We import toys and sell them under shop chains' own labels. We need a small ready-to-fly quadcopter with propeller guards for beginners; the handset and charger are separate projects.

1. Volume is 100,000 a year. It is a cheap product: the chains reopen our price every year, and returns eat the margin.
2. Ready to fly, it fits in a box space of 380 x 380 x 120 mm.
3. Flying mass is 115 g with battery.
4. It runs on one rechargeable 3.7 V cell, draws about 16 W in hover and flies for 6 minutes.
5. It lifts 10 g of extra load hung under its body.
6. It stands level on a floor with at least 35 mm free under the body, landing gear apart.
7. It survives a hard, level landing, taken as 13 N pressing down on the body.
8. A sideways push of 3 N on a guard must not bring it into the blades. If a blade is blocked, all motors stop within 0.5 s.
9. It holds its height by itself, obeys a 2.4 GHz handset and shows a light at each corner, visible from below.
10. The customer changes the battery without tools, and propellers, guards and landing gear with at most a small screwdriver. We sell these as spares.
11. Use is dry: indoors, or outdoors in still air.

The maker is a general toy factory with moulding, printing, electronics and packing lines. It buys toolmaking, turned and pressed metal, wire parts, springs, foam, rubber, motors, cells and circuit boards from nearby suppliers.

The designer's answer:

**Lift from one small cell**

1. **Load cases.** The craft must hover at 115 g, lift 10 g more, and keep thrust in hand for control. On the ground, 13 N over four feet is 3.25 N a foot.

2. **Large, slow propellers.** Ideal hover power is inversely proportional to propeller diameter. A 65 mm propeller, which a small motor can turn directly, needs 144/65 = 2.2 times the power of a 144 mm one. Six minutes from a light cell rules it out. Four 144 mm propellers stand on a 172 mm square, with 28 mm between neighbouring blade circles.

3. **Geared brushed motors.** Each propeller takes about 4.2 mN m in hover and 6.5 at peak. An 8.5 x 20 mm coreless motor gives 0.77 mN m per ampere, so 1.4 mN m at a 1.8 A limit. Direct drive fails. At 6:1 it gives 0.77 x 1.8 x 6 = 8.3 mN m, which leaves 1.8 for losses. Brushless motors would each need a three-phase controller, too dear here.

4. **Battery.** A 550 mAh, 25 C pouch can give 13.75 A; four motors at their limit take 7.2 A. Its BT2.0 plug is rated at 9 A.

**Fitting a 27 mm gear wheel into a slim arm**

5. **Motor hanging, shaft up.** The wheel is 27 mm across. With the motor's shaft down, a housing of that width would hang at the bottom of each leg of the drive. With the shaft up, the wheel lies in a 32 mm round pod at the arm's end, and what hangs below is a 12.4 mm tube with a wire channel and a tapering fairing.

6. **Gears.** Module 0.4, 11 teeth on 66, 15.4 mm between centres. Tooth load at peak is 6.5/13.2 = 0.49 N, so a 1.8 mm face is ample. The pinion is PA6 and the wheel acetal.

7. **One carrier holds motor and bearings.** The teeth tolerate 0.15 mm either way on the centre distance. Bearings in one shell half and the motor in the other would put the seam's mismatch into that. A single acetal carrier sets the distance, and each drive is built on the bench.

8. **Bearings.** Two sintered bushes, 2 x 4 x 2 mm, have centres 8.7 mm apart. The overhung wheel loads the lower one with about 0.7 N, or 0.2 MPa. Thrust lifts the wheel's hub against this bush. At rest the shaft drops 0.3 mm onto a rib of the lower shell, so it needs no clip or groove.

9. **Propeller fixing.** A flat on the shaft carries torque and lines up one cross screw, which carries thrust. The customer removes that screw to change a propeller.

**A light body that closes without inserts**

10. **Shells.** Two ABS halves meet at a level seam. Walls are 0.9 mm. The melt in the upper half runs about 160 mm from its feed to the farthest arm tip, some 180 wall thicknesses, so I go no thinner. Twelve 1.7 x 5 mm thread-forming screws close the body from below. Vents let motor heat out; dry use allows them.

11. **Battery bay.** It is 28.2 x 53 x 10 mm, under the belly. The 37 mm cell leaves room behind it for the joined plugs. The door has a tongue in front and a sprung latch behind, and opens by hand.

12. **Board.** It is 40 x 47 mm, on four posts above the bay. It carries the controller, radio, motion sensor, and a barometer under open-cell foam for holding height. The 31 mm aerial is a quarter wave at 2.4 GHz.

13. **Leads.** Each arm's two motor leads and two lamp leads end in one four-pole plug. The motor leads rise in a channel beside the motor tube. The battery socket's pigtail lets the plugs be joined outside the bay.

**Guards that give, skids that come off**

14. **Guards on the outer side only.** A full ring needs 2.5 times the rim of a 144 degree arc, and the mass has no room for it. Each PP guard has three spokes below the blades and a rim level with them, about 8 mm outside the tips. The spokes are channels, open below: at the root, about three times as stiff up and down as a flat strip of the same width and area.

15. **Skids.** Two PP skids each join two legs by a rail, which resists fore-and-aft spreading. Even without its help, 3.25 N at a foot gives about 18 MPa at the top of a 5.4 x 3.2 mm leg; PP yields near 30 MPa. Split tongues snap into the belly and pull out by hand. They must, because the legs stand under four of the shell screws.

**Making, at 100,000 a year**

- Injection moulding: shells and door in ABS; guards, skids, propellers and caps in PP; carriers and wheels in acetal; pinions in PA6. Main openings follow the tool's draw. The propeller's cross hole needs a side core.
- Shafts: hard-drawn 304 wire, cut, pointed, knurled, ground and cross-drilled.
- Board: FR4, populated and soldered. Foams are die cut.
- Bought: motors in two directions, bushes, screws, lamps, plugs, switch and battery.

**Assembly**

1. Press the pinion on the motor.
2. Press the bushes into the carrier, slide in the wheel, press the shaft up through both, then press in the motor.
3. Fit lamps and drives to the lower shell.
4. Solder sockets, switch and pigtail to the board, glue on the barometer's foam, pass the pigtail into the bay and screw the board down.
5. Plug in the arms and test the motor directions.
6. Close the shell and drive its screws.
7. Fit guards, propellers and caps.
8. Snap in the skids. Fit pad and battery, join and stow the plugs, and close the door.

For service, pull off the skids and unscrew the propellers first, then undo the shell. A guard comes off after its propeller, with one more screw.

**Check against the brief**

The model below doesn't yet have the lighter shells (3) or the stiffer guards (8); both hold up its release.

1. Volume: every moulded piece suits it. Price: not costed; pieces, tools and assembly must be priced before release. Returns: not shown; the wear of the brushed motors and gears has to be tested over many flights.
2. Size: met, about 340 x 340 x 101 mm in a space of 380 x 380 x 120.
3. Mass: missed. The pieces add up to an estimated 132 g. The shells are the heaviest item, and their walls are already thin. So 17 g, and whatever the stiffer guards add, must come out through less surface, with slimmer arms and larger openings in both shells; whether that is enough, and still stiff enough for landing, has to be worked out.
4. Voltage: met, 3.7 V. Hover power: missed. At 1.15 A a motor, 4 x 1.15 x 3.7 = 17.0 W. The weight cut should cure this: at 115 g the current falls with the thrust to 1.15 x 115/132 = 1.0 A, and 4 x 1.0 x 3.7 = 14.8 W. Board and lamps come on top, and the current is an estimate, so the lighter craft's draw must be measured in hover. Flight time: to be tested. Six minutes takes 0.46 of 0.55 Ah, a thin reserve; at 115 g it takes 4 x 1.0 x 0.1 = 0.40 Ah.
5. Extra load: to be tested. Peak thrust is estimated at 4 x 51 = 204 g against 142 g loaded.
6. Ground clearance: met, 43 mm under the motor tubes where 35 is asked. It stands level, on four feet that end at one height.
7. Landing: to be tested. The legs hold on paper when level; the split tongues that carry their bending into the body are unproved, and their stress and grip must be worked out first. The same 13 N on one foot would bend its leg or spring the skid off. The brief asks for level landings only; tilted ones would take thicker legs and stronger tongues.
8. Guards: to be tested from the side, missed from below. I estimate contact at about 4 N from the side, but only 1 N from below. A harder knock springs the guard into the blades; the model accepts this to save mass, but a broken tip could hit an eye. The spokes must be made stiffer until the guard clears the blades at 3 N from below too, at a cost in grams to be worked out; a test must show that blades striking the guard shed no pieces. The controller is set to stop all motors after 0.3 s of blocked current, also to be tested.
9. Lights: met, one in each arm, facing down. Height hold and radio: to be tested.
10. Spares and battery: met. Skids and battery need no tool; propellers and guards need a small screwdriver.
11. Dry use: met; the vented body has no protection against water.

design.py (build123d, millimetres) builds the pieces and their assembly, and ends with product, the parts list, where each made piece names the folder of its shop programs. Its other words: bodies: what moves as one, the first standing still; joins: how the copies of a body hold; joints: a tree, each at 0 in the pose drawn; stops: copies that meet at the end of a range; couples: gears, screws, belts and cables; cables: drawn only; order: each copy with the way it comes from, and how far; show: about six seconds of the product at work; yearly: how many are made in a year; spec: the ratings, loads, sizes and flows of such a product; turn: leaves its place by turning; drives: what moves each axis; tools: tool points with their payload; balances: it walks, flies, swims or balances. Part 1 of 2:

FILE: design.py
"""Toy quadcopter, 340 mm class: four geared coreless motors in a moulded X-shaped shell, with guards and skids."""

import math
from bisect import bisect
from functools import cache

from build123d import *


# Layout. Heights count from the shell seam; along an arm, u points outward and v across.
SEAM = 73.5  # above the floor
ROTOR_PITCH = 172
ARM = ROTOR_PITCH / math.sqrt(2)
ARM_ANGLES = (45, 135, 225, 315)
ROTOR_NAMES = ("front right", "front left", "rear left", "rear right")
HANDS = (1, -1, 1, -1)  # 1 turns anticlockwise, seen from above
BLADE_ANGLES = (137, 49, 135, 48.5)
DRAFT = 0.75

# Gearing
MODULE, PRESSURE_ANGLE = 0.4, 20
PINION_THINNING, WHEEL_THINNING = 0.05, 0.09  # together the backlash
DEDENDUM = 1.5  # modules: 0.2 under the tips; with the backlash it allows 0.15 each way on the centre distance
PINION_TEETH, WHEEL_TEETH, SHIFT = 11, 66, 0.3
CENTRES = MODULE * (PINION_TEETH + WHEEL_TEETH) / 2
WHEEL_Z, WHEEL_FACE, WHEEL_RIM_R, WHEEL_WEB = -2.2, 1.8, 11.6, 0.9
WHEEL_HUB_D, WHEEL_HUB_Z, WHEEL_NOSE_D, WHEEL_NOSE = 4.4, -4.5, 3.4, 0.5
WHEEL_SPOKES, WHEEL_SPOKE_W, WHEEL_WINDOW_R = 6, 1.4, (3.6, 11.2)
PINION_Z, PINION_FACE = -3, 3.8
PRESS, SOFT_PRESS = 0.04, 0.09  # interference in a stiff seat, and in one that gives
LEAD_IN = 0.3

# Coreless motor 8.5 x 20, bought in pairs, one for each direction
MOTOR_D, MOTOR_L, MOTOR_SHAFT, MOTOR_SHAFT_OUT, MOTOR_NOSE_D, MOTOR_Z = 8.5, 20, 1, 5, 3, -3.7
MOTOR_WIRE = 0.8

# Rotor shaft in two sintered bushes 2 x 4 x 2
SHAFT_D, RUNNING, SHAFT_Z, SHAFT_TOP = 2, 0.04, -5, 21  # the running clearance is ground off the shaft
SHAFT_POINT, SHAFT_CHAMFER, KNURL_L = 0.5, 0.2, 4
FLAT_Z, FLAT_V = 17, 0.6  # the flat clocks the propeller and carries its torque
CROSS_Z, CROSS_HOLE = 19, 1.3  # near the end, where a knock on the hub hardly bends the shaft
BUSH_D, BUSH_L, BUSH_CHAMFER = 4, 2, 0.15
END_PLAY = 0.3  # at rest the shaft stands on a rib of the shell; thrust lifts the wheel's hub against the lower bush

# Thread-forming screws
SCREW_D, SCREW_L, SCREW_HEAD, SCREW_HEAD_H = 1.7, 5, 3.2, 1.4
PILOT, PILOT_DEPTH, CLEAR, BOSS_D, SCREW_FLOOR = 1.35, 4.5, 1.9, 3.5, 1.2
PIN_SCREW_D, PIN_SCREW_L, PIN_SCREW_HEAD, PIN_SCREW_HEAD_H, PIN_PILOT, PIN_SEAT = 1.2, 5, 2.3, 1, 0.9, 2.1

# Motor carrier
PLATE_Z, PLATE_T, PLATE_W, PLATE_SPREAD = 0.7, 1.2, 4.4, 17
TUBE_D, TUBE_BORE, TUBE_TOP = 5.8, 3.3, 11.4
SLEEVE_D, SLEEVE_Z, SLEEVE_TOP = 10.6, -12, -2.9  # a closed ring round the can, below the wheel
PINION_ROOM, WHEEL_ROOM = 7.2, 14.1
RIDGES, RIDGE_W, RIDGE_GAP, RIDGE_LEAD = 4, 1.6, 0.15, 0.8  # even lands that centre and grip the can, with cooling gaps between
EAR_U, EAR_V, EAR_D, PIN_D, EYE_D = -17.5, 7.3, 3.8, 1.6, 5.8
SLIP = 0.1  # play of a moulded pilot

# Skin of the shells
WALL = 0.9
WAIST, POD_R = 36.2, 16
RIM = [(35, 19.4), (46, 15.5), (60, 12.6), (80, 10.5), (98, 10.1), (106, 11.4), (114, 14.7)]  # u, half width
CROWN = [(0, 18), (30, 16), (60, 11.6), (90, 7.6), (108, 6.2), (ARM, 6)]  # u, height
BELLY = [(0, 13.2), (30, 12.9), (60, 10.9), (90, 8.2), (108, 6.8), (ARM, 6.5)]  # u, depth
# Control points of a half section, as fractions of its width and height
ARM_SECTION = [(0, 1), (0.35, 1), (0.72, 1), (0.72, 0.55), (0.82, 0.36), (0.99, 0.34), (1, 0)]
POD_SECTION = [(0, 1), (0.3, 1), (0.6, 1), (0.82, 1), (0.95, 0.9), (0.995, 0.5), (1, 0)]
BELLY_SECTION = [(0, 1), (0.3, 1), (0.6, 1), (0.82, 1), (0.95, 0.85), (0.99, 0.45), (1, 0)]
POD_BLEND = (88, 116)  # the arm's section turns into the pod's
FAN = 44  # reach of the sections that fan out round the waist

# Upper shell
BAND_LIFT, BAND_FADE = 1.2, (35, 85)
BAND_CREASE = [(27, -10.5), (13, -13.5), (0, -20.3), (-21, -34), (-40, -47), (-59, -60)]
BAND_SHOULDER = [(-60, -59), (-47, -39), (-34, -21), (-26.5, -2), (-27, 10.5)]
BAND_POCKET_R = 60
VENTS, VENT_U, VENT_PITCH, VENT_W, VENT_L, VENT_INSET, VENT_SLANT = 6, 67, 3.7, 1.7, 3.6, 3.7, 15
POD_WINDOWS, POD_WINDOW_W = [(-7, 11.3, 3.8), (-11.7, 9.6, 3.1), (-16.2, 7.7, 2.4)], 2.2  # u, v, length
ARC_VENT_R, ARC_VENT_W, ARC_VENTS = 12.6, 1.3, [(24, 36), (84, 20)]  # start and length in degrees
SIGHT_D = 5
SEAT_D, SEAT_Z = 17, 6.5
SEAT_POCKET_D = 15.7
LUG_U, LUG_D, LUG_TOP, LUG_BOTTOM, LUG_ROOT, LUG_FLANK = 16.7, 5.4, 5.4, -3.2, 13, 28
SWITCH_SLOT_W, SWITCH_SLOT_H = 5.6, 3
FEED, FEED_D = (10, 19), 1.6  # the sprue's stub inside the crown, which hangs in a vent of the bay's roof

# Lower shell
FAIRING = [(-3.5, 24.8, 10.2), (-7.5, 23.3, 9.8), (-13, 19.9, 9.1), (-18.5, 14.9, 8.1), (-24, 9, 6.8), (-28.5, 4, 4.8)]  # z, length, half width
FAIRING_SECTION = [(0, -1), (0.75, -1), (1.225, -1), (1.225, 1), (0.75, 1), (0, 1)]
FAIRING_VENTS, FAIRING_VENT_W, FAIRING_VENT_V = [(-6.9, -10), (-10.1, -13), (-13.3, -17)], 1.3, (6.8, 10.3)  # u, lower end
NACELLE_D, NACELLE_Z, NACELLE_EDGE, NACELLE_VENT = 12.4, -30.3, 1.5, 3
CHANNEL_D, CHANNEL_U, CHANNEL_Z = 4.6, 5.9, -28.6
GRILLE_U, GRILLE_PITCH, GRILLE_D, GRILLE_INSETS = 80.5, 1.7, 1.2, (3.7, 2)
WELL_US, WELL_D, WELL_BORE = (54, 92), 5.4, 3.5
JOINT_ZS = (5.5, 0, 0)  # where the shells meet at an arm's root, neck and lug screws
RIB_U, RIB_T, RIB_TAB, RIB_HORN, RIB_SILL = 66, 0.9, 1.2, 2.2, -7.5
SHAFT_STOP_U = (-1, 3)  # rib on which the shaft stands at rest, and which takes a push on the propeller
MOTOR_STOP_GAP, MOTOR_STOP_V = 0.3, (3.3, 6.3)  # ribs that keep the motor in mesh
LAMP_STOP_GAP, LAMP_STOP_L = 0.3, 2  # blade that keeps the lamp in its seat
LAMP_U, LAMP_Z, LAMP_SEAT, LAMP_D, LAMP_FLANGE_D, LAMP_FLANGE_T, LAMP_DOME, LAMP_LEGS = 76, -4.6, 2.2, 3, 3.8, 1, 5.2, 4  # 3 mm LED
BAY_W, BAY_Y, BAY_ROOF, BAY_MOUTH, BAY_R = 28.2, (-25, 28), -3.9, -13.9, 1.5
STOP_W, STOP_L, STOP_H = 1, 5, 5.5
ROOF_WINDOW_W, ROOF_WINDOW_L, ROOF_WINDOW_X = 6.8, 35, 10
ROOF_RIB_L, ROOF_RIB_H = 37, 1
HATCH, HATCH_L, HATCH_W = (4.5, -17), 10, 7  # the pigtail's socket is passed through it
SILL, SILL_L, SILL_H = 1.2, 2, 2.7  # ledges for the door's tongue and latch

# Battery door: a closed lid with a tongue in front and a U-shaped latch behind
DOOR_T, DOOR_LAP, DOOR_GAP = 1, 1.2, 0.15
TONGUE_W, TONGUE_L = 7, 1.8
LATCH_W, LATCH_T, LATCH_SPAN, LATCH_LEAN, LATCH_BEND_Z, LATCH_TAB = 11, 0.9, 3.9, 0.3, 7.6, 2.6
LATCH_BARB, LATCH_RAMP = 1, 2.6  # it catches by 0.7, and lets go at about 2.5 N on the tab with 0.8 % strain
DOOR_RIB_T, DOOR_RIB_L, DOOR_RIB_H, FENCE_L = 0.9, 42, 2, 14

# Battery 802535 and foams
CELL_T, CELL_W, CELL_L, CELL_Y, CELL_TAPE, CELL_PLAY = 8, 25, 37, 6.5, 4, 0.3
PAD_W, PAD_L, PAD_T = 12, 16, 3  # the cell squeezes it by a third
FOAM_W, FOAM_T, FOAM_CORNER = 10, 3, 1.5

# Flight board with JST PH sockets, a slide switch and a BT2.0 socket on a pigtail
BOARD_W, BOARD_Y, BOARD_T, BOARD_Z, BOARD_R = 40, (-33.1, 14), 0.8, -1.5, 2.5
STUD, STUD_D = (4.6, 0), 3.1  # the sprue's stub on the bay's roof, which pilots the board
BOARD_HOLES = [(x, y) for x in (-16.8, 16.8) for y in (-28.6, 10.6)]
PH_PITCH, PH_END, PH_W, PH_H, PH_FRONT, PH_WALL, PH_FLOOR, PH_MATED = 2, 1.95, 4.5, 6, 1.7, 0.5, 1.2, 8
PH_POLES, PH_PIN, PH_TAIL, PH_HOLE = 4, 0.5, 3.4, 0.75
PH_PINS = [(PH_PITCH * (k - (PH_POLES - 1) / 2), 0) for k in range(PH_POLES)]
ARM_SOCKETS = [(17, 0.6, -90), (-17, 0.6, 90), (-17, -18.6, 90), (17, -18.6, -90)]  # x, y, turn
PIGTAIL, PIGTAIL_HOLE, BATTERY_WIRE = (-4, -19.3), 1.4, 1.3  # 22 AWG
BT_PINS, BT_L, BT_W, BT_H, BT_WALL, BT_FLOOR, BT_MATED, BT_PIN = (1.2, -1.2), 6.2, 3.4, 6.5, 0.5, 2.5, 11.5, 1
STOWED = (3.5, -16.6)  # the socket's back, as the joined pair lies behind the cell
BAROMETER, AERIAL, AERIAL_HOLE, AERIAL_L = (-8.8, -8.5), (10.5, 11), 0.8, 31
SWITCH_L, SWITCH_W, SWITCH_H, SWITCH_Y, SWITCH_TRAVEL = 8.6, 4.4, 4.5, -31, 2
LEVER_L, LEVER_W, LEVER_T = 4, 2, 1.5
SWITCH_PINS, SWITCH_PEGS, SWITCH_PIN_HOLE, SWITCH_PEG_HOLE = (-2, 0, 2), (-4.1, 4.1), 0.9, 1.5

# Propeller; its origin is the hub's lower end
PROP_Z, PROP_R, HUB_H, HUB_D, HUB_FOOT_D, HUB_NECK_Z, HUB_FLARE = 12, 72, 15, 8.2, 6, 11.6, 30
BLADE_ROOT, BLADE_KNEE, TIP_ROUND = (1.5, -3.3, 2.5), 18, 3.5
BLADE_LEAD, BLADE_TRAIL = (-5.8, -7), (14.8, 6.6)  # edges at the knee and at the tip
BLADE = [(1, 14.1, 11, 1.2), (18, 14.1, 10, 0.95), (36, 14.1, 7, 0.8), (54, 14, 4.4, 0.7), (74, 13.8, 2.2, 0.7)]  # radius, height of the nose, drop, thickness
BLADE_CAMBER, BLADE_EDGE = 0.06, 0.6
CAP_D, CAP_DEPTH, CAP_DOME, CAP_WALL = 4.6, 2.6, 0.8, 0.9
CAP_BEAD, CAP_BEAD_Z, CAP_BEAD_R = 0.06, 0.8, 0.6  # ring that keeps the cap in
HUB_CORE_D, HUB_FLOOR, HUB_VENT = 3.9, 1, 1  # hollow under the cap; the floor below it seats on the shaft's end

# Guard; its origin is its seat on the pod. It stays clear of the blades up to about 4 N from the side and 1 N from below;
# a harder knock springs it into them, and the controller stops the motors.
GUARD_R, GUARD_RIM_W, GUARD_ANGLE, SPOKE_W = 84.3, 4.1, 72, 3.5
GUARD_HUB_D, GUARD_CORNER, GUARD_GUSSETS, GUARD_EDGE, GUARD_BEND = 17.6, 7, (6, 4.5, 2), 0.55, 32
GUARD_UNDER = [(0, 0), (26, 0), (68.5, 2.3), (81.8, 17.4)]  # r, z: seat, ramp, slope up to the rim's flat sole
GUARD_OVER = [(0, 4.4), (67.3, 6), (86, 22.9)]
GUARD_RECESS_D, GUARD_SCREW_U, GUARD_HOLE_U, GUARD_HOLE_D = 14, 6.3, -6, 1.6
FLUTE_W, FLUTE_R, FLUTE_ANGLE, FLUTE_ROOF = 2, 82.1, 66, 1  # under the rim
SPOKE_FLUTE_W, SPOKE_FLUTE_R = 1.9, (10, 76)  # makes each spoke a channel, open below
GUARD_PEG_D, GUARD_PEG_L, GUARD_PEG_R, GUARD_PEG_ANGLE = 2.4, 2, 6.3, 120

# Skid; heights from the floor
LEG = [(58, 27, 27), (53, 28, 28), (47, 31.5, 32), (40, 37.2, 38), (32, 43.6, 44), (23, 49, 49), (13, 51, 51.5), (3, 51.5, 52.5)]  # z, x, y
LEG_W, LEG_T, RAIL_Z, RAIL_W, RAIL_T = 5.4, 3.2, 21, 4.6, 2.3
TOE = [(0, 0.25), (0.5, 0.57), (1.3, 0.82), (2.2, 0.97)]  # z, share of the leg's section
SKID_PAD_D, SKID_PAD_H, SKID_FLANGE_T = 7, 2.2, 1.2
SKID_PEG_W, SKID_PEG_T, SKID_PEG_L, SKID_SLIT, SKID_SLIT_Z = 5, 3, 5, 1.2, 0.6  # split tongue
SKID_BARB, SKID_BARB_W, SKID_BARB_L = 0.4, 1.8, 2.4  # catches behind its socket
SKID_BARB_BACK = 50  # degrees from the tongue: it seats on the socket's rim, and a pull frees the skid and the screws above its legs

SLOPE = math.tan(math.radians(DRAFT))
PLATE_TOP = PLATE_Z + PLATE_T
PIN_TOP = PLATE_TOP + 0.5
GUARD_BORE = TUBE_D + 3 * SLIP
JOURNAL_D = SHAFT_D - RUNNING
SHAFT_SEAT = SHAFT_TOP - PROP_Z
LATCH_Y = BAY_Y[0] + DOOR_GAP + LATCH_SPAN / 2
STUD_TOP = JOINT_ZS[0] + PLATE_Z
PLUG_Z, LOOP_Z = BAY_MOUTH + BT_W / 2, BAY_ROOF - BATTERY_WIRE / 2 - SLIP
LAMP_STOP_Z = LAMP_Z + LAMP_FLANGE_T + LAMP_STOP_GAP
BOARD_TOP = BOARD_Z + BOARD_T
PAD_Z = LEG[0][0] + SKID_FLANGE_T - SEAM
ON_FLOOR = (Align.CENTER, Align.CENTER, Align.MIN)
HANGING = (Align.CENTER, Align.CENTER, Align.MAX)


# ---------------------------------------------------------------- shapes that several pieces use

def pillar(d, root, end, at=(0, 0)):
    """A drafted boss or core pin: d across at its free end, wider towards its root."""
    height = abs(end - root)
    return Solid.make_cone(d / 2 + SLOPE * height, d / 2, height, Plane((*at, root), z_dir=(0, 0, end - root)))


def rod(d, z0, z1, at=(0, 0)):
    return Solid.make_cylinder(d / 2, abs(z1 - z0), Plane((*at, min(z0, z1))))


def mouth(d, z, inward, size=LEAD_IN, at=(0, 0)):
    """The lead-in of a hole that starts at z and runs up (1) or down (-1)."""
    return Solid.make_cone(d / 2 + size, d / 2 - 0.05, size + 0.05, Plane((*at, z), z_dir=(0, 0, inward)))


def fin(length, width, root, end, at):
    """A drafted rib: length by width at its free end, thicker towards its root."""
    with BuildPart() as rib:
        with BuildSketch(Plane.XY.offset(end)):
            with Locations(at):
                Rectangle(length, width)
        extrude(amount=root - end, taper=-0.5)
    return rib.part


def pilot(z, inward, depth=PILOT_DEPTH, at=(0, 0)):
    return rod(PILOT, z, z + inward * depth, at).fuse(mouth(PILOT, z, inward, 0.2, at))


def on_arms(*shapes):
    """Four copies of shapes that are drawn about one rotor axis."""
    return [shape.moved(Rot(0, 0, angle) * Pos(ARM, 0, 0)) for angle in ARM_ANGLES for shape in shapes]


def ease(x, start, end):
    t = min(max((x - start) / (end - start), 0), 1)
    return t * t * (3 - 2 * t)


def through(rows, x):
    """The value at x of a smooth curve through rows of (x, value), level at both ends."""
    slopes = [0, *((b[1] - a[1]) / (b[0] - a[0]) for a, b in zip(rows, rows[2:])), 0]
    k = min(max(bisect([row[0] for row in rows], x) - 1, 0), len(rows) - 2)
    step = rows[k + 1][0] - rows[k][0]
    t = (x - rows[k][0]) / step
    return rows[k][1] + (rows[k + 1][1] - rows[k][1]) * ease(t, 0, 1) + step * t * (1 - t) * (slopes[k] * (1 - t) - slopes[k + 1] * t)


def bezier(points, t):
    n = len(points) - 1
    return [sum(math.comb(n, k) * t**k * (1 - t) ** (n - k) * p[i] for k, p in enumerate(points)) for i in (0, 1)]


# ---------------------------------------------------------------- skin of the shells

@cache
def rim():
    """One eighth of the outline at the seam, from the waist to the pod's widest place."""
    corner = WAIST / math.sqrt(2)
    return Edge.make_spline([(corner, corner), *RIM, (ARM, POD_R)], tangents=[(1, -1), (1, 0)])


def half_width(u):
    return rim().intersect(Plane.YZ.offset(u))[0].Y


def skin_point(side, edge, t, lift):
    """A point of the section that ends at edge on the rim; t runs from the spine (0) to the rim (1)."""
    aside = (edge.X - edge.Y) / math.sqrt(2)
    fan = 1 - ease(aside, 0, FAN)
    spine = edge.X * (1 - fan)
    if side > 0:
        pod, high = ease(spine, *POD_BLEND), through(CROWN, spine)
        crown = lift * (1 - 0.85 * ease(spine, *BAND_FADE))
        poles = [(a + (c - a) * pod, (b + (d - b) * pod) * high + (crown if k < 3 else 0.1 * lift * (b > 0))) for k, ((a, b), (c, d)) in enumerate(zip(ARM_SECTION, POD_SECTION))]
    else:
        poles = [(a, -b * through(BELLY, spine)) for a, b in BELLY_SECTION]
    s, z = bezier([(a ** (1 - 0.45 * (1 - ease(aside, 0, FAN / 2))), b) for a, b in poles], t)
    return Vector(spine + (edge.X - spine) * s + 0.6 * aside * fan * (1 - s) ** 4, edge.Y * s, z)


@cache
def skin(side, inset=0, lift=0):
    """The solid X above (1) or below (-1) the seam; inset moves its surface inward, lift raises its crown."""
    along, across, step, grid = 40, 16, 1e-3, []
    mirror_line = Vector(1, -1).normalized()
    for i in range(along + 1):
        f = i / along
        before, edge, after = rim() @ max(f - step, 0), rim() @ f, rim() @ min(f + step, 1)
        row = []
        for j in range(across + 1):
            t = j / across
            forward = skin_point(side, after, t, lift) - skin_point(side, before, t, lift)
            outward = skin_point(side, edge, t + step, lift) - skin_point(side, edge, t - step, lift)
            normal = forward.cross(outward).normalized() * side
            if i == 0:
                normal -= mirror_line * normal.dot(mirror_line)
            if i == along:
                normal.X = 0
            if j == 0:
                normal = Vector(normal.X if i else 0, 0, normal.Z)
            if j == across:
                normal.Z = 0
            row.append(skin_point(side, edge, t, lift) - normal.normalized() * inset)
        grid.append(row)
    flank = Face.make_surface_from_array_of_points(grid, tol=0.01, min_deg=3, max_deg=3)
    pod = Face.revolve(flank.edges().sort_by(Axis.X)[-1], -180, Axis((ARM, 0, 0), (0, 0, 1)))
    faces = [face.rotate(Axis.Z, angle) for angle in ARM_ANGLES for face in (flank, flank.mirror(Plane.XZ), pod)]
    outline = [edge for face in faces for edge in face.edges() if max(abs((edge @ t).Z) for t in (0, 0.5, 1)) < 1e-4]
    return Solid(Shell([*faces, Face(Wire(outline))])).fix()


@cache
def band(inset):
    """The raised band that sweeps over the crown from one arm to the opposite one."""
    def edge(points):
        curve = Edge.make_spline([Vector(*p) for p in points])
        places = [k / 12 for k in range(13)]
        moved = [curve @ t + (curve % t).cross(Vector(0, 0, 1)) * inset for t in places]
        return [p for p in moved if not inset or p.length < BAND_POCKET_R + 3 * (WALL - inset)]

    crease, shoulder = edge(BAND_CREASE), edge(BAND_SHOULDER)
    crease[0] += (crease[1] - crease[0]).normalized() * inset
    shoulder[-1] = -crease[0]
    half = [Edge.make_spline(crease), Edge.make_line(crease[-1], shoulder[0]), Edge.make_spline(shoulder)]
    plan = Face(Wire(half + [e.rotate(Axis.Z, 180) for e in half]))
    return (skin(1, inset, BAND_LIFT) & Solid.extrude(plan.moved(Pos(0, 0, 2)), (0, 0, 30))).solid()


@cache
def upper_body(inset=0):
    return skin(1, inset).fuse(band(inset))


@cache
def lower_body(inset=0):
    """The belly with a motor tube, its wire channel and its fairing under each pod."""
    sections = []
    for k, (z, length, width) in enumerate(FAIRING):
        above, below = FAIRING[max(k - 1, 0)], FAIRING[min(k + 1, len(FAIRING) - 1)]
        nose, flank = (inset * math.hypot(1, (above[i] - below[i]) / (above[0] - below[0])) for i in (1, 2))
        back = -CENTRES - 0.5 - 2 * SLOPE * z + inset
        poles = [Vector(back + a * (length - nose - CENTRES - back), b * (width - flank), z) for a, b in FAIRING_SECTION]
        sections.append(Wire([Edge.make_bezier(*poles), Edge.make_line(poles[-1], poles[0])]))
    tube = pillar(NACELLE_D - 2 * inset, -2, NACELLE_Z + inset, (-CENTRES, 0))
    tube = tube.fillet(NACELLE_EDGE - inset, [tube.edges().sort_by(Axis.Z)[0]])
    channel = pillar(CHANNEL_D - 2 * inset, -2, CHANNEL_Z + inset, (-CENTRES - CHANNEL_U, 0))
    return skin(-1, inset).fuse(*on_arms(tube.fuse(channel, Solid.make_loft(sections))))


def bay(grow, bottom):
    """The battery bay, larger all round by grow."""
    height = BAY_ROOF + grow - bottom
    with BuildPart() as room:
        with BuildSketch(Plane.XY.offset(BAY_ROOF + grow)):
            with Locations((0, sum(BAY_Y) / 2)):
                RectangleRounded(BAY_W + 2 * grow, BAY_Y[1] - BAY_Y[0] + 2 * grow, BAY_R + grow)
        extrude(amount=-height, taper=-DRAFT)
    return room.part


def sills():
    """Width, place and outward way of the two ledges on which the door's latch and tongue catch."""
    return (LATCH_W + 0.6, BAY_Y[0], -1), (TONGUE_W + 0.6, BAY_Y[1], 1)


def sill_windows():
    """The openings over the two sills."""
    with BuildPart() as windows:
        with BuildSketch(Plane.XY.offset(BAY_MOUTH + SILL)):
            for width, y, way in sills():
                with Locations((0, y + way * (SILL_L - 0.6) / 2)):
                    Rectangle(width, SILL_L + 0.6)
        extrude(amount=-BAY_MOUTH - SILL, taper=-DRAFT)
    return windows.part.solids()


def fairing_vents():
    """Three upright slots in each flank of the four fairings."""
    inner, outer = FAIRING_VENT_V
    return on_arms(*[fin(FAIRING_VENT_W, outer - inner, 0, z, (u, side * (inner + outer) / 2)) for u, z in FAIRING_VENTS for side in (1, -1)])


def screw_lug(d, end):
    """The lug at a pod's tip, from the seam to end: a round nose whose flanks run into the pod."""
    apex = LUG_U + d / 2 / math.sin(math.radians(LUG_FLANK))
    half = (apex - LUG_ROOT) * math.tan(math.radians(LUG_FLANK))
    with BuildPart() as lug:
        with BuildSketch(Plane.XY.offset(end)) as plan:
            Polygon((LUG_ROOT, -half), (apex, 0), (LUG_ROOT, half), align=None)
            fillet(plan.vertices().sort_by(Axis.X)[-1], d / 2)
            fillet(plan.vertices().group_by(Axis.X)[0], 1.4)
        extrude(amount=-end, taper=-DRAFT)
    return lug.part.solid()


def guard_pegs():
    return [(GUARD_PEG_R * math.cos(math.radians(GUARD_PEG_ANGLE)), side * GUARD_PEG_R * math.sin(math.radians(GUARD_PEG_ANGLE))) for side in (1, -1)]


def shell_screws():
    """Where the screws that close the shell stand along an arm, from the rotor axis."""
    return [(u - ARM, 0) for u in WELL_US] + [(LUG_U, 0)]


def skid_tongue(grow, root, end, at=(0, 0)):
    """The drafted shape of a skid's tongue and its socket, larger all round by grow."""
    with BuildPart() as tongue:
        with BuildSketch(Plane.XY.offset(end)):
            with Locations(at):
                SlotOverall(SKID_PEG_W + 2 * grow, SKID_PEG_T + 2 * grow)
        extrude(amount=root - end, taper=-DRAFT)
    return tongue.part


def skid_sockets():
    return [(sx * LEG[0][1], sy * LEG[0][2]) for sx in (1, -1) for sy in (1, -1)]


# ---------------------------------------------------------------- shells and door

def make_upper_shell():
    outside, room, mid_wall = upper_body(), upper_body(WALL), upper_body(WALL / 2)
    root, neck, lug = shell_screws()
    guard_screw, top = (GUARD_SCREW_U, 0), CROWN[0][1]
    bosses = [pillar(BOSS_D - SLIP, top, z, at) for at, z in zip((root, neck), JOINT_ZS)] + [pillar(EYE_D - 1.2, top, PLATE_TOP, neck), pillar(BOSS_D, top, PLATE_TOP, guard_screw)]
    hanging = on_arms(fin(LAMP_STOP_L, RIB_T, top, LAMP_STOP_Z, (LAMP_U - ARM, 0))) + [pillar(FEED_D, top + BAND_LIFT, LAMP_STOP_Z, FEED)]
    under_seam = rod(4 * ARM, LAMP_Z, 0)
    bosses = [(boss & mid_wall).solid() for boss in on_arms(*bosses) + hanging] + [(shape & under_seam).solid() for shape in hanging]
    seat_pocket = rod(SEAT_POCKET_D, 0, SEAT_Z - WALL) - rod(BOSS_D + 0.4, 0, SEAT_Z, guard_screw)
    lug_cap, lug_core = screw_lug(LUG_D, LUG_TOP), screw_lug(LUG_D - 2 * WALL, LUG_TOP - 1.3)
    lug_cap = lug_cap.fillet(1.2, lug_cap.edges().group_by(Axis.Z)[-1])
    vent_places = [(u, half_width(u) - VENT_INSET) for u in (VENT_U + k * VENT_PITCH for k in range(VENTS))]
    with BuildSketch() as vents:
        with PolarLocations(ARM, 4, ARM_ANGLES[0]):
            for side in (1, -1):
                with Locations(*[(u - ARM, side * v) for u, v in vent_places]):
                    SlotOverall(VENT_L, VENT_W, rotation=90 + side * VENT_SLANT)
                for u, v, length in POD_WINDOWS:
                    with Locations((u, side * v)):
                        RectangleRounded(POD_WINDOW_W, length, 0.5)
                for start, span in ARC_VENTS:
                    ends = [Vector(ARC_VENT_R, 0).rotate(Axis.Z, side * (start + span * k / 2)) for k in range(3)]
                    SlotArc(Edge.make_three_point_arc(*ends), ARC_VENT_W)
            with Locations((-CENTRES, 0)):
                Circle(SIGHT_D / 2)
            Circle(TUBE_D / 2 + 2 * SLIP)
            with Locations(*guard_pegs()):
                Circle(GUARD_PEG_D / 2 + SLIP)
    with BuildPart() as shell:
        add(outside)
        add(on_arms(lug_cap))
        add([room, *on_arms(lug_core)], mode=Mode.SUBTRACT)
        add(bosses + on_arms(pillar(BOSS_D + 0.6, LUG_TOP - 1.2, 0, lug), rod(SEAT_D, SEAT_Z - 1.1, SEAT_Z)))
        extrude(vents.sketch, amount=top, mode=Mode.SUBTRACT)
        add(on_arms(seat_pocket, *[pilot(z, 1, at=at) for at, z in zip((root, neck, lug), JOINT_ZS)], pilot(SEAT_Z, -1, SEAT_Z, guard_screw)), mode=Mode.SUBTRACT)
        add(on_arms(*[pillar(PILOT - 0.3, z + PILOT_DEPTH, through(CROWN, u) - WALL - SLIP, (u - ARM, 0)) for u, z in zip(WELL_US, JOINT_ZS)]), mode=Mode.SUBTRACT)  # cored against sink marks
        with BuildSketch(Plane.XZ.offset(WAIST - 4)):  # slot for the switch lever
            RectangleRounded(SWITCH_SLOT_W, 2 * SWITCH_SLOT_H, 0.8)
        extrude(amount=6, mode=Mode.SUBTRACT)
    return shell.part


def make_lower_shell():
    outside, room, mid_wall, lid_room = lower_body(), lower_body(WALL), lower_body(WALL / 2), skin(1, WALL + SLIP)
    root, neck, lug = shell_screws()
    floor, lamp, ears = -BELLY[0][1] - 1, (LAMP_U - ARM, 0), [(EAR_U, v) for v in (EAR_V, -EAR_V)]
    blank, wells = fin(RIB_T, 2 * WAIST, floor, RIB_TAB, (RIB_U - ARM, 0)), list(zip((root, neck), JOINT_ZS))
    with BuildPart() as rib:
        add(blank)
        with BuildSketch(Plane.YZ.offset(RIB_U - ARM)):  # the leads lie between its two horns
            with Locations((0, RIB_SILL)):
                Trapezoid(2 * (half_width(RIB_U) - RIB_HORN - 2.5), 10, 105, align=(Align.CENTER, Align.MIN))
        extrude(amount=2, both=True, mode=Mode.SUBTRACT)
    stops = [fin(SHAFT_STOP_U[1] - SHAFT_STOP_U[0], RIB_T, NACELLE_Z, SHAFT_Z, (sum(SHAFT_STOP_U) / 2, 0))]
    stops += [fin(RIB_T, MOTOR_STOP_V[1] - MOTOR_STOP_V[0], NACELLE_Z, MOTOR_Z - MOTOR_L - MOTOR_STOP_GAP, (-CENTRES, side * sum(MOTOR_STOP_V) / 2)) for side in (1, -1)]
    standing = on_arms(rib.part, *stops, *[pillar(WELL_D, floor, z + PLATE_Z, at) for at, z in wells], *[pillar(EAR_D - 1, floor, 0, at) for at in ears], pillar(LAMP_D + 2, floor, LAMP_Z, lamp),
                       pillar(LUG_D - 0.2, floor, 0, lug))
    standing += [pillar(BOSS_D, floor, BOARD_Z, at) for at in BOARD_HOLES]
    standing += [pillar(BOSS_D - 1, floor, BAY_ROOF, (math.copysign(BAY_W / 2 + 1.4, x), y)) for x, y in BOARD_HOLES if BAY_Y[0] < y < BAY_Y[1]]  # ties to the bay's wall
    standing = [(shape & mid_wall).solid() for shape in standing]
    tabs = [tab for copy in on_arms(rib.part) for tab in (copy & lid_room).solids()]
    collars = on_arms(*[pillar(WELL_D, 0, z + PLATE_Z, at) for at, z in wells], *[rod(EAR_D - 1, 0, PLATE_Z, at) for at in ears])
    pin = rod(PIN_D, PLATE_Z, PIN_TOP)
    pin = pin.chamfer(LEAD_IN, None, [pin.edges().sort_by(Axis.Z)[-1]])
    socket_top, screws = PAD_Z + SKID_PEG_L, list(zip((root, neck, lug), JOINT_ZS))
    sockets = [shape for at in skid_sockets() for shape in (pillar(SKID_PAD_D, PAD_Z + SKID_PAD_H, PAD_Z, at), skid_tongue(WALL, PAD_Z + 1, socket_top, at))]
    socket_holes = [skid_tongue(0, PAD_Z, socket_top, at) for at in skid_sockets()]
    bay_wall, bay_room, windows, vents = bay(WALL, BAY_MOUTH), bay(0, BAY_MOUTH - 1), sill_windows(), fairing_vents()
    lugs = on_arms(screw_lug(LUG_D, LUG_BOTTOM))
    grille = [(u, half_width(u) - GRILLE_INSETS[k % 2]) for k, u in enumerate(GRILLE_U + n * GRILLE_PITCH for n in range(5))]
    with BuildPart() as shell:
        add(outside)
        add(lugs)
        for width, y, way in sills():
            with Locations((0, y + way * (SILL_L + WALL) / 2, BAY_MOUTH)):
                Box(width + 2 * WALL, SILL_L + WALL, SILL_H, align=ON_FLOOR)
        add(room, mode=Mode.SUBTRACT)
        add(standing)
        add(tabs + collars + on_arms(*[pin.moved(Pos(*at)) for at in ears]))
        add([bay_wall, pillar(STUD_D, BAY_ROOF + WALL / 2, STUD_TOP, STUD)])
        add(sockets)
        with Locations((0, CELL_Y, BAY_ROOF + WALL)):  # stiffens the roof over the battery's pad
            Box(RIB_T, ROOF_RIB_L, ROOF_RIB_H, align=ON_FLOOR)
        add([bay_room, *windows, *vents], mode=Mode.SUBTRACT)
        with BuildSketch(Plane.XY.offset(BAY_ROOF - STOP_H)):  # stops that keep the battery off its plug and off the door's tongue
            with Locations((0, CELL_Y)), GridLocations(BAY_W - STOP_L + 0.8, CELL_L + STOP_W + 2 * CELL_PLAY, 2, 2):
                Rectangle(STOP_L, STOP_W)
        extrude(amount=STOP_H + 0.2, taper=-DRAFT)
        with BuildSketch(Plane.XY.offset(BAY_ROOF)):  # the roof's vents, and the hatch with a slot that grips the pigtail below its solder joints
            with Locations((0, CELL_Y)), GridLocations(2 * ROOF_WINDOW_X, 1, 2, 1):
                RectangleRounded(ROOF_WINDOW_W, ROOF_WINDOW_L, 2)
            with Locations(HATCH):
                RectangleRounded(HATCH_L, HATCH_W, 0.4)
            with Locations((PIGTAIL[0] + BT_PINS[1] - BATTERY_WIRE / 2, PIGTAIL[1])):
                SlotOverall(HATCH_L, BATTERY_WIRE, align=(Align.MIN, Align.CENTER))
        extrude(amount=2, both=True, mode=Mode.SUBTRACT)
        holes = [hole for at, z in screws for hole in (pillar(WELL_BORE, floor, z - SCREW_FLOOR, at), rod(CLEAR, z - SCREW_FLOOR, z, at))]
        holes += [rod(BOSS_D + SLIP, z, z + PLATE_Z, at) for at, z in wells]
        holes += [pillar(LAMP_D + 0.2, floor, LAMP_Z - LAMP_SEAT, lamp), rod(LAMP_D - PRESS, LAMP_Z - LAMP_SEAT, LAMP_Z, lamp), mouth(LAMP_D - PRESS, LAMP_Z, -1, 0.2, lamp), rod(NACELLE_VENT, NACELLE_Z - 1, NACELLE_Z + 2, (-CENTRES, 0))]
        holes += [rod(GRILLE_D, floor, -1, (u - ARM, side * v)) for u, v in grille for side in (1, -1)]
        add(on_arms(*holes), mode=Mode.SUBTRACT)
        add([pilot(BOARD_Z, -1, at=at) for at in BOARD_HOLES] + [pillar(PILOT - 0.2, BOARD_Z - PILOT_DEPTH, BOARD_Z - 2 * PILOT_DEPTH, at) for at in BOARD_HOLES], mode=Mode.SUBTRACT)
        add(socket_holes, mode=Mode.SUBTRACT)
    return shell.part


def latch_sides():
    """The drafted slab between the latch's two side faces."""
    with BuildPart() as slab:
        with BuildSketch(Plane.XY.offset(-LATCH_TAB)):
            with Locations((0, LATCH_Y)):
                Rectangle(LATCH_W, 3 * LATCH_SPAN)
        extrude(amount=LATCH_TAB + BAY_ROOF - BAY_MOUTH, taper=DRAFT)
    return slab.part


def make_battery_door():
    """Its origin is in the bay's mouth, under the craft's centre."""
    length, middle, front = BAY_Y[1] - BAY_Y[0], sum(BAY_Y) / 2, BAY_Y[1] - DOOR_GAP
    ledge, outer, inner, sides = SILL + SLIP, LATCH_SPAN / 2, LATCH_SPAN / 2 - LATCH_T, latch_sides()
    with BuildPart() as latch:
        with BuildSketch(Plane.YZ.shift_origin((0, LATCH_Y, 0))):
            with BuildLine():
                over, under, tip = outer - LATCH_LEAN, inner - LATCH_LEAN, SLOPE * (LATCH_TAB + ledge)
                Polyline((over, LATCH_BEND_Z), (outer, 0), (outer, -DOOR_T), (inner, -DOOR_T), (inner, 0), (under, LATCH_BEND_Z))
                ThreePointArc((under, LATCH_BEND_Z), (0, LATCH_BEND_Z + under), (-under, LATCH_BEND_Z))
                Polyline((-under, LATCH_BEND_Z), (-inner, ledge), (-inner - tip, -LATCH_TAB), (tip - outer, -LATCH_TAB), (-outer, ledge), (-outer - LATCH_BARB, ledge),
                         (-outer - LATCH_BARB, ledge + 0.5), (SLIP - outer, ledge + LATCH_RAMP), (-over, LATCH_BEND_Z))
                ThreePointArc((-over, LATCH_BEND_Z), (0, LATCH_BEND_Z + over), (over, LATCH_BEND_Z))
            make_face()
        extrude(amount=LATCH_W, both=True)
        add(sides, mode=Mode.INTERSECT)
    with BuildPart() as door:
        with BuildSketch():
            with Locations((0, middle)):
                RectangleRounded(BAY_W + 2 * DOOR_LAP, length + 2 * DOOR_LAP, BAY_R + DOOR_LAP)
            with Locations((0, front)):  # the tongue is moulded through this notch
                Rectangle(TONGUE_W + 1, 2 * DOOR_LAP, align=(Align.CENTER, Align.MIN), mode=Mode.SUBTRACT)
            with Locations((0, LATCH_Y + inner)):  # the latch springs in this one
                Rectangle(LATCH_W + 2, 2 * LATCH_SPAN, align=(Align.CENTER, Align.MAX), mode=Mode.SUBTRACT)
        extrude(amount=-DOOR_T)
        add(latch.part)
        with BuildSketch(Plane.YZ):  # tongue
            under, over = SILL + 2 * SLIP, SILL + 2 * SLIP + DOOR_T
            Polygon((front - DOOR_T, 0), (front, 0), (front, under), (front + TONGUE_L - LEAD_IN, under), (front + TONGUE_L, under + LEAD_IN), (front + TONGUE_L, over),
                    (front - DOOR_T / 2, over), (front - DOOR_T, over - DOOR_T / 2), align=None)
        extrude(amount=TONGUE_W / 2, both=True)
        with Locations(*[(side * ((BAY_W - DOOR_RIB_T) / 2 - SLIP), middle, 0) for side in (1, -1)]):  # ribs that stiffen and centre it, and flank the cell
            Box(DOOR_RIB_T, DOOR_RIB_L, DOOR_RIB_H, align=ON_FLOOR)
        with Locations((0, CELL_Y - CELL_L / 2 - CELL_PLAY - DOOR_RIB_T / 2, 0)):  # fence between the cell and its plugs
            Box(FENCE_L, DOOR_RIB_T, BT_W, align=ON_FLOOR)
    return door.part


# ---------------------------------------------------------------- drive

def wheel_window():
    """The wheel's way into the motor sleeve, with the opening in the plate over it."""
    return (pillar(SLEEVE_D + 0.6, PLATE_TOP + 1, SLEEVE_TOP, (-CENTRES, 0)) & pillar(WHEEL_ROOM * 2, PLATE_TOP + 1, SLEEVE_TOP)).solid()


def make_carrier():
    """Its origin is on the rotor axis, at the height of the seam."""
    motor, tail, ears = (-CENTRES, 0), shell_screws()[1], [(EAR_U, v) for v in (EAR_V, -EAR_V)]
    seat, grip, window = BUSH_D - PRESS, MOTOR_D - SOFT_PRESS, wheel_window()
    with BuildPart() as ridges:
        with BuildSketch(Plane.XY.offset(SLEEVE_Z)):
            Circle(SLEEVE_D / 2 - 0.3)
            Circle(grip / 2, mode=Mode.SUBTRACT)
        extrude(amount=MOTOR_Z - SLEEVE_Z)
        with BuildSketch(Plane.XY.offset(SLEEVE_Z)):
            with PolarLocations(MOTOR_D / 2, RIDGES, 180 / RIDGES):
                Rectangle(2, RIDGE_W)
        extrude(amount=MOTOR_Z - SLEEVE_Z, mode=Mode.INTERSECT)
        with Locations((0, 0, SLEEVE_Z)):
            Cone(MOTOR_D / 2 + LEAD_IN, grip / 2 - 0.02, RIDGE_LEAD, align=ON_FLOOR, mode=Mode.SUBTRACT)
    with BuildPart() as carrier:
        add(pillar(SLEEVE_D, PLATE_Z, SLEEVE_Z, motor))
        with BuildSketch(Plane.XY.offset(PLATE_Z)):
            SlotCenterPoint(((tail[0] + GUARD_SCREW_U) / 2, 0), (GUARD_SCREW_U, 0), PLATE_W)
            with Locations((EAR_U, 0)):
                SlotCenterToCenter(2 * EAR_V, EAR_D, rotation=90)
            Polygon((0, -TUBE_D / 2), (0, TUBE_D / 2), (EAR_U, PLATE_SPREAD / 2), (EAR_U, -PLATE_SPREAD / 2), align=None)
            for at, d in ((motor, SLEEVE_D + 1.2), (tail, EYE_D), ((0, 0), TUBE_D + 1.2)):
                with Locations(at):
                    Circle(d / 2)
            for places, d in (([tail], BOSS_D + SLIP), (ears, PIN_D + 2 * SLIP), ([(GUARD_SCREW_U, 0)], CLEAR)):
                with Locations(*places):
                    Circle(d / 2, mode=Mode.SUBTRACT)
        extrude(amount=PLATE_T)
        add(pillar(TUBE_D, PLATE_TOP, TUBE_TOP))
        with BuildSketch(Plane.XZ):  # rib from the tube towards the motor
            toe = -CENTRES + SLEEVE_D / 2 + 1
            Polygon((-TUBE_D / 2 + 0.5, PLATE_TOP), (-TUBE_D / 2 + 0.5, PLATE_TOP + 2.4), (toe, PLATE_TOP + 0.4), (toe, PLATE_TOP), align=None)
        extrude(amount=0.45, both=True)
        add([window, pillar(MOTOR_D + RIDGE_GAP, PLATE_TOP + 1, SLEEVE_TOP, motor)], mode=Mode.SUBTRACT)
        add([pillar(MOTOR_D + RIDGE_GAP, SLEEVE_Z, MOTOR_Z, motor), rod(PINION_ROOM, MOTOR_Z, SLEEVE_TOP, motor)], mode=Mode.SUBTRACT)
        with Locations(motor):
            add(ridges.part)
        add([pillar(TUBE_BORE, TUBE_TOP, PLATE_Z), rod(seat, PLATE_Z, PLATE_Z + BUSH_L), rod(seat, TUBE_TOP - BUSH_L, TUBE_TOP)], mode=Mode.SUBTRACT)
        add([mouth(seat, PLATE_Z, 1), mouth(seat, TUBE_TOP, -1)], mode=Mode.SUBTRACT)
    return carrier.part


def gear_outline(teeth, shift, thinning):
    """Involute teeth; the first one points along +x."""
    pitch, angle = MODULE * teeth / 2, math.radians(PRESSURE_ANGLE)
    base, tip, root = pitch * math.cos(angle), pitch + MODULE * (1 + shift), pitch - MODULE * (DEDENDUM - shift)
    thick = MODULE * (math.pi / 2 + 2 * shift * math.tan(angle)) - thinning

    def flank(r, side):
        roll = math.acos(min(base / r, 1))
        half = thick / (2 * pitch) + math.tan(angle) - angle - math.tan(roll) + roll
        return Vector(r * math.cos(half), side * r * math.sin(half))

    radii = [root + (tip - root) * k / 4 for k in range(5)]
    tooth = [Edge.make_spline([flank(r, -1) for r in radii]), Edge.make_line(flank(tip, -1), flank(tip, 1)), Edge.make_spline([flank(r, 1) for r in radii[::-1]]),
             Edge.make_line(flank(root, 1), flank(root, -1).rotate(Axis.Z, 360 / teeth))]
    return Face(Wire([edge.rotate(Axis.Z, 360 * k / teeth) for k in range(teeth) for edge in tooth]))


def make_gear_wheel():
    """Its origin is on the rotor axis, at the height of the seam."""
    outline, hub_top, bore = gear_outline(WHEEL_TEETH, -SHIFT, WHEEL_THINNING), PLATE_Z - END_PLAY, SHAFT_D - PRESS
    with BuildPart() as wheel:
        with BuildSketch(Plane.XY.offset(WHEEL_Z)):
            add(outline)
            Circle(WHEEL_RIM_R, mode=Mode.SUBTRACT)
        extrude(amount=WHEEL_FACE)
        with BuildSketch(mode=Mode.PRIVATE) as windows:
            Circle(WHEEL_WINDOW_R[1])
            Circle(WHEEL_WINDOW_R[0], mode=Mode.SUBTRACT)
            with PolarLocations(WHEEL_RIM_R / 2, WHEEL_SPOKES):
                Rectangle(WHEEL_RIM_R, WHEEL_SPOKE_W, mode=Mode.SUBTRACT)
            fillet(windows.vertices(), 0.8)
        with BuildSketch(Plane.XY.offset(WHEEL_Z + WHEEL_FACE / 2)):
            Circle(WHEEL_RIM_R)
            add(windows.sketch, mode=Mode.SUBTRACT)
        extrude(amount=WHEEL_WEB / 2, both=True)
        add(rod(WHEEL_HUB_D, WHEEL_HUB_Z, hub_top - WHEEL_NOSE))
        with Locations((0, 0, hub_top - WHEEL_NOSE)):  # bears on the lower bush only
            Cone(WHEEL_NOSE_D / 2 + WHEEL_NOSE, WHEEL_NOSE_D / 2, WHEEL_NOSE, align=ON_FLOOR)
        add([rod(bore, WHEEL_HUB_Z, hub_top), mouth(bore, WHEEL_HUB_Z, 1)], mode=Mode.SUBTRACT)
    return wheel.part


def make_pinion():
    outline, bore = gear_outline(PINION_TEETH, SHIFT, PINION_THINNING), MOTOR_SHAFT - PRESS
    with BuildPart() as pinion:
        with BuildSketch():
            add(outline)
        extrude(amount=PINION_FACE)
        add([rod(bore, 0, PINION_FACE), mouth(bore, 0, 1, 0.2)], mode=Mode.SUBTRACT)
    return pinion.part


def make_rotor_shaft():
    """Hard-drawn stainless wire, which bends rather than cracks; its origin is at the height of the seam."""
    # The lower end is knurled for the wheel and drawn plain
    with BuildPart() as shaft:
        add([rod(SHAFT_D, SHAFT_Z, WHEEL_HUB_Z + KNURL_L), rod(JOURNAL_D, WHEEL_HUB_Z + KNURL_L, SHAFT_TOP)])
        chamfer(shaft.edges().group_by(Axis.Z)[0], SHAFT_POINT)
        chamfer(shaft.edges().group_by(Axis.Z)[-1], SHAFT_CHAMFER)
        with Locations((0, -FLAT_V, FLAT_Z)):
            Box(SHAFT_D, SHAFT_D, SHAFT_TOP - FLAT_Z, align=(Align.CENTER, Align.MAX, Align.MIN), mode=Mode.SUBTRACT)
        with Locations((0, 0, CROSS_Z)):
            Cylinder(CROSS_HOLE / 2, 2 * SHAFT_D, rotation=(90, 0, 0), mode=Mode.SUBTRACT)
    return shaft.part


def blade_line(row, hand, lift=0):
    """Points across the blade at one row of BLADE: its camber line (0), its back (1) or its face (-1)."""
    r, nose, drop, thick = row
    f = (max(r, BLADE_KNEE) - BLADE_KNEE) / (PROP_R - BLADE_KNEE)
    lead, trail = (a + (b - a) * f for a, b in (BLADE_LEAD, BLADE_TRAIL))
    slant, points = math.hypot(1, drop / (trail - lead)), []
    for t in (-0.05, 0.12, 0.3, 0.5, 0.75, 1.05):
        arch = 4 * t * (1 - t)
        z = nose - drop * t + BLADE_CAMBER * (trail - lead) * arch * (drop / BLADE[1][2]) ** 0.5
        z += lift * slant * (BLADE_EDGE + (thick - BLADE_EDGE) * arch * (1.25 - 0.5 * t)) / 2
        points.append(Vector(r, -hand * (lead + (trail - lead) * t), z))
    return points


def cap_bead(z):
    """The ring round the cap, and its groove in the hub."""
    return Solid.make_torus(CAP_D / 2 + CAP_BEAD - CAP_BEAD_R, CAP_BEAD_R, Plane.XY.offset(z + CAP_BEAD_Z))

def make_propeller(hand):
    sections = []
    for row in BLADE:
        back, face = blade_line(row, hand, 1), blade_line(row, hand, -1)
        sections.append(Wire([Edge.make_spline(back, parameters=[abs(p.Y - back[0].Y) for p in back]), Edge.make_line(back[-1], face[-1]),
                              Edge.make_spline(face[::-1], parameters=[abs(p.Y - face[-1].Y) for p in face[::-1]]), Edge.make_line(face[0], back[0])]))
    root, root_lead, root_trail = BLADE_ROOT
    corners = [(root, root_lead), (BLADE_KNEE - 4, BLADE_LEAD[0]), (PROP_R - 0.3, BLADE_LEAD[1]), (PROP_R - 0.3, BLADE_TRAIL[1]), (BLADE_KNEE, BLADE_TRAIL[0]), (root + 1, root_trail), (root, root_trail)]
    with BuildPart() as blade:
        add(Solid.make_loft(sections))
        with BuildSketch() as plan:
            Polygon(*[(r, -hand * c) for r, c in corners][::-hand], align=None)
            fillet(plan.vertices().group_by(Axis.X)[-1], TIP_ROUND)
            fillet(plan.vertices().filter_by_position(Axis.X, BLADE_KNEE - 5, BLADE_KNEE + 1), 2)
        extrude(amount=2 * HUB_H, dir=(0, 0, 1), mode=Mode.INTERSECT)
    camber, neck, column = blade_line(BLADE[0], hand), HUB_FOOT_D / 2 + SLOPE * HUB_NECK_Z, pillar(HUB_D, 0, HUB_H)
    with BuildPart() as web:  # fills the room between the blade's root and the hub's head
        with BuildSketch(Plane.YZ):
            Polygon(*[(p.Y, p.Z) for p in camber], (camber[-1].Y, HUB_H - 1), (camber[1].Y, HUB_H - 1), align=None)
        extrude(amount=HUB_D, dir=(1, 0, 0))
        extrude(offset(plan.sketch, SLIP / 2, kind=Kind.INTERSECTION, mode=Mode.PRIVATE), amount=HUB_H, dir=(0, 0, 1), mode=Mode.INTERSECT)
    with BuildPart() as bore:  # blind and D-shaped: the hub sets its own height and angle for the cross screw
        add(rod(SHAFT_D, 0, SHAFT_SEAT))
        with BuildSketch(Plane.YZ):
            flat, start = -FLAT_V - RUNNING / 2, FLAT_Z - PROP_Z + SLIP
            Polygon((-SHAFT_D / 2, start), (flat, start + 0.5), (flat, SHAFT_SEAT), (-SHAFT_D / 2, SHAFT_SEAT), align=None)
        extrude(amount=SHAFT_D, both=True, mode=Mode.SUBTRACT)
    with BuildPart() as propeller:
        with BuildSketch(Plane.XZ):
            Polygon((0, 0), (HUB_FOOT_D / 2, 0), (neck, HUB_NECK_Z), (neck + (HUB_H - HUB_NECK_Z) * math.tan(math.radians(HUB_FLARE)), HUB_H), (0, HUB_H), align=None)
        revolve(axis=Axis.Z)
        with PolarLocations(0, 2):
            add(web.part)
        add(column, mode=Mode.INTERSECT)
        fillet(propeller.edges().sort_by(Axis.Z)[-1], 0.5)
        with PolarLocations(0, 2):
            add(blade.part)
        add([bore.part, mouth(SHAFT_D, 0, 1), rod(HUB_VENT, SHAFT_SEAT, HUB_H), pillar(HUB_CORE_D, HUB_H, SHAFT_SEAT + HUB_FLOOR)], mode=Mode.SUBTRACT)
        add([rod(CAP_D - SOFT_PRESS, HUB_H - CAP_DEPTH, HUB_H + 1), mouth(CAP_D - SOFT_PRESS, HUB_H, -1), cap_bead(HUB_H - CAP_DEPTH)], mode=Mode.SUBTRACT)
        for d, start in ((PIN_PILOT, -HUB_D), (PIN_SCREW_HEAD + 0.3, PIN_SEAT)):  # cross screw
            with BuildSketch(Plane.XZ.offset(start)):
                with Locations((0, CROSS_Z - PROP_Z)):
                    Circle(d / 2)
            extrude(amount=2 * HUB_D, mode=Mode.SUBTRACT)
    return propeller.part


def make_propeller_anticlockwise():
    return make_propeller(1)


def make_propeller_clockwise():
    return make_propeller(-1)


def make_hub_cap():
    r, inner = CAP_D / 2, CAP_D / 2 - CAP_WALL
    with BuildPart() as cap:
        with BuildSketch(Plane.XZ):
            with BuildLine():
                Polyline((0, CAP_DEPTH + CAP_DOME - 1.2), (inner, CAP_DEPTH + CAP_DOME - 1.4), (inner, 0), (r - LEAD_IN, 0), (r, LEAD_IN), (r, CAP_DEPTH - 0.3))
                TangentArc((0, CAP_DEPTH + CAP_DOME), (r, CAP_DEPTH - 0.3), tangent=(1, 0))
                Line((0, CAP_DEPTH + CAP_DOME), (0, CAP_DEPTH + CAP_DOME - 1.2))
            make_face()
        revolve(axis=Axis.Z)
        add(cap_bead(0) - rod(CAP_D - CAP_WALL, 0, CAP_DEPTH))
    return cap.part


# ---------------------------------------------------------------- guard and skid

def dish(rows):
    """A line of the guard's section: a gentle ramp, a bend and the rim's slope."""
    return FilletPolyline(*[(r, 0, z) for r, z in rows], radius=GUARD_BEND)


def guard_bowl():
    """The dish that spokes and rim are cut from."""
    under, over = dish(GUARD_UNDER), dish(GUARD_OVER)
    sole = Wire.make_polygon([under @ 1, (GUARD_OVER[-1][0], 0, GUARD_UNDER[-1][1]), over @ 1], close=False)
    section = Face(Wire([*under.edges(), *sole.edges(), *over.edges(), Edge.make_line(under @ 0, over @ 0)]))
    return Solid.revolve(section.rotate(Axis.Z, 180), 360, Axis.Z)


def guard_flutes(grow=0):
    bowl, ends = guard_bowl(), [Vector(FLUTE_R, 0).rotate(Axis.Z, k * FLUTE_ANGLE) for k in (-1, 0, 1)]
    with BuildPart() as flutes:
        with BuildSketch():
            SlotArc(Edge.make_three_point_arc(*ends), FLUTE_W + 2 * grow)
        extrude(amount=GUARD_OVER[-1][1])
        with BuildSketch():
            with PolarLocations(sum(SPOKE_FLUTE_R) / 2, 3, -GUARD_ANGLE, 2 * GUARD_ANGLE, endpoint=True):
                SlotOverall(SPOKE_FLUTE_R[1] - SPOKE_FLUTE_R[0] + 2 * grow, SPOKE_FLUTE_W + 2 * grow)
        extrude(amount=GUARD_OVER[-1][1], taper=DRAFT)
        add(bowl.moved(Pos(0, 0, grow - FLUTE_ROOF)), mode=Mode.INTERSECT)
    return flutes.part


def make_guard():
    top, bowl, flutes = GUARD_OVER[-1][1], guard_bowl(), guard_flutes()

    def wedge(start, end, grow):
        """A wedge between two spokes' centre lines, wider by grow on each side."""
        middle, half = (start + end) / 2, (end - start) / 2
        apex = Vector(-grow / math.sin(math.radians(half)), 0)
        points = [apex] + [apex + Vector(2 * GUARD_R, 0).rotate(Axis.Z, a) for a in (-half, 0, half)]
        return Face(Wire.make_polygon(points)).rotate(Axis.Z, middle)

    with BuildSketch() as window:
        Circle(GUARD_R - GUARD_RIM_W)
        add(wedge(0, GUARD_ANGLE, -SPOKE_W / 2), mode=Mode.INTERSECT)
        Circle(GUARD_HUB_D / 2, mode=Mode.SUBTRACT)
        fillet(window.vertices().sort_by(Axis.X)[-1], GUARD_GUSSETS[0])
        fillet(window.vertices().sort_by(Axis.Y)[-1], GUARD_GUSSETS[1])
        fillet(window.vertices().sort_by_distance((0, 0, 0))[:2], GUARD_GUSSETS[2])
    with BuildSketch() as plan:
        Circle(GUARD_R)
        add(wedge(-GUARD_ANGLE, GUARD_ANGLE, SPOKE_W / 2), mode=Mode.INTERSECT)
        Circle(GUARD_HUB_D / 2)
        fillet(plan.vertices().sort_by_distance((0, 0, 0))[-2:], GUARD_CORNER)
        fillet([v for v in plan.vertices() if Vector(v).length < GUARD_HUB_D and abs(v.Y) > 1], GUARD_GUSSETS[2])
    with BuildPart() as guard:
        extrude(plan.sketch, amount=top, taper=DRAFT)
        opening = extrude(window.sketch, amount=top, taper=-DRAFT, mode=Mode.PRIVATE)
        add([opening, opening.mirror(Plane.XZ)], mode=Mode.SUBTRACT)
        add(bowl, mode=Mode.INTERSECT)
        upper = [edge for face in guard.faces() if face.normal_at().Z > 0.5 for edge in face.edges()]
        fillet([edge for edge in upper if upper.count(edge) == 1], GUARD_EDGE)
        add(flutes, mode=Mode.SUBTRACT)
        peg = rod(GUARD_PEG_D, -GUARD_PEG_L, 0)
        with Locations(*guard_pegs()):
            add(peg.chamfer(LEAD_IN, None, [peg.edges().sort_by(Axis.Z)[0]]))
        screw = (GUARD_SCREW_U, 0)
        add([pillar(GUARD_RECESS_D, top, SCREW_FLOOR), pillar(WELL_BORE, top, SCREW_FLOOR, screw)], mode=Mode.SUBTRACT)
        add([rod(GUARD_BORE, 0, top), mouth(GUARD_BORE, 0, 1), rod(CLEAR, 0, SCREW_FLOOR, screw), rod(GUARD_HOLE_D, 0, SCREW_FLOOR, (GUARD_HOLE_U, 0))], mode=Mode.SUBTRACT)
    return guard.part


def leg_centre(z):
    """Where the leg's middle lies at a height, as x and y."""
    return tuple(through([(row[0], row[i]) for row in LEG[::-1]], min(max(z, LEG[-1][0]), LEG[0][0])) for i in (1, 2))


def make_skid():
    """Its origin is on the floor, under the craft's centre."""
    top, toe = LEG[0][0], LEG[-1][0]
    levels = TOE + [(toe + 1 + (top - toe - 1) * k / 21, 1) for k in range(22)]
    sections = []
    for z, size in levels:
        (x0, y0), (x1, y1) = leg_centre(z - 0.5), leg_centre(z + 0.5)
        wide, deep = size * LEG_W * math.hypot(1, 0.7 * (x1 - x0)) / 2, size * LEG_T * math.hypot(1, y1 - y0) / 2
        sections.append(Wire([Edge.make_ellipse(wide, deep, Plane((*leg_centre(z), z)))]))
    leg = Solid.make_loft(sections)
    blade, face, tip = skid_tongue(-SLIP / 2, 0, SKID_PEG_L + SKID_BARB_L), (SKID_PEG_T - SLIP) / 2, SKID_PEG_L + SKID_BARB_L
    heel, crest = ((y, SKID_PEG_L + (y - SKID_PEG_T / 2) / math.tan(math.radians(SKID_BARB_BACK))) for y in (face - SLIP, face + SKID_BARB))
    with BuildPart() as tongue:
        add(blade)
        chamfer(tongue.edges().group_by(Axis.Z)[-1], LEAD_IN)
        with BuildSketch(Plane.YZ):
            Polygon((face - SLIP, tip - 2 * LEAD_IN), heel, crest, (crest[0], crest[1] + LEAD_IN), align=None)
            mirror(about=Plane.YZ)
        extrude(amount=SKID_BARB_W / 2, both=True)
        with Locations((0, 0, SKID_SLIT_Z)):
            Box(2 * SKID_PEG_W, SKID_SLIT, 2 * SKID_PEG_L, align=ON_FLOOR, mode=Mode.SUBTRACT)
        Cylinder(SKID_PAD_D / 2, SKID_FLANGE_T, align=HANGING)
    peg = tongue.part.moved(Pos(*LEG[0][1:], top + SKID_FLANGE_T))
    rail_x, rail_y = leg_centre(RAIL_Z)
    with BuildPart() as skid:
        with BuildSketch(Plane.XZ):
            with Locations((rail_x, RAIL_Z)):
                Ellipse(RAIL_W / 2, RAIL_T / 2, rotation=-18)
        extrude(amount=rail_y, both=True)
        add([leg, peg, leg.mirror(Plane.XZ), peg.mirror(Plane.XZ)])
    return skid.part


# ---------------------------------------------------------------- board and foams

def make_flight_board():
    with BuildPart() as board:
        with BuildSketch():
            with Locations((0, sum(BOARD_Y) / 2)):
                RectangleRounded(BOARD_W, BOARD_Y[1] - BOARD_Y[0], BOARD_R)
            with Locations(*BOARD_HOLES):
                Circle(CLEAR / 2, mode=Mode.SUBTRACT)
            with Locations(*[Location((x, y), turn) for x, y, turn in ARM_SOCKETS]), Locations(*PH_PINS):
                Circle(PH_HOLE / 2, mode=Mode.SUBTRACT)
            with Locations(PIGTAIL), Locations(*[(x, 0) for x in BT_PINS]):
                Circle(PIGTAIL_HOLE / 2, mode=Mode.SUBTRACT)
            for xs, d in ((SWITCH_PINS, SWITCH_PIN_HOLE), (SWITCH_PEGS, SWITCH_PEG_HOLE)):
                with Locations(*[(x, SWITCH_Y) for x in xs]):
                    Circle(d / 2, mode=Mode.SUBTRACT)
            for at, d in ((AERIAL, AERIAL_HOLE), (STUD, STUD_D + 3 * SLIP)):
                with Locations(at):
                    Circle(d / 2, mode=Mode.SUBTRACT)
        extrude(amount=BOARD_T)
    return board.part


def make_barometer_foam():
    """Open-cell foam over the barometer, against draught and light; it is glued along two edges, so the port stays open."""
    with BuildPart() as foam:
        with BuildSketch():
            RectangleRounded(FOAM_W, FOAM_W, FOAM_CORNER)
        extrude(amount=FOAM_T)
    return foam.part


def make_battery_pad():
    with BuildPart() as pad:
        with BuildSketch():
            RectangleRounded(PAD_W, PAD_L, FOAM_CORNER)
        extrude(amount=PAD_T)
    return pad.part
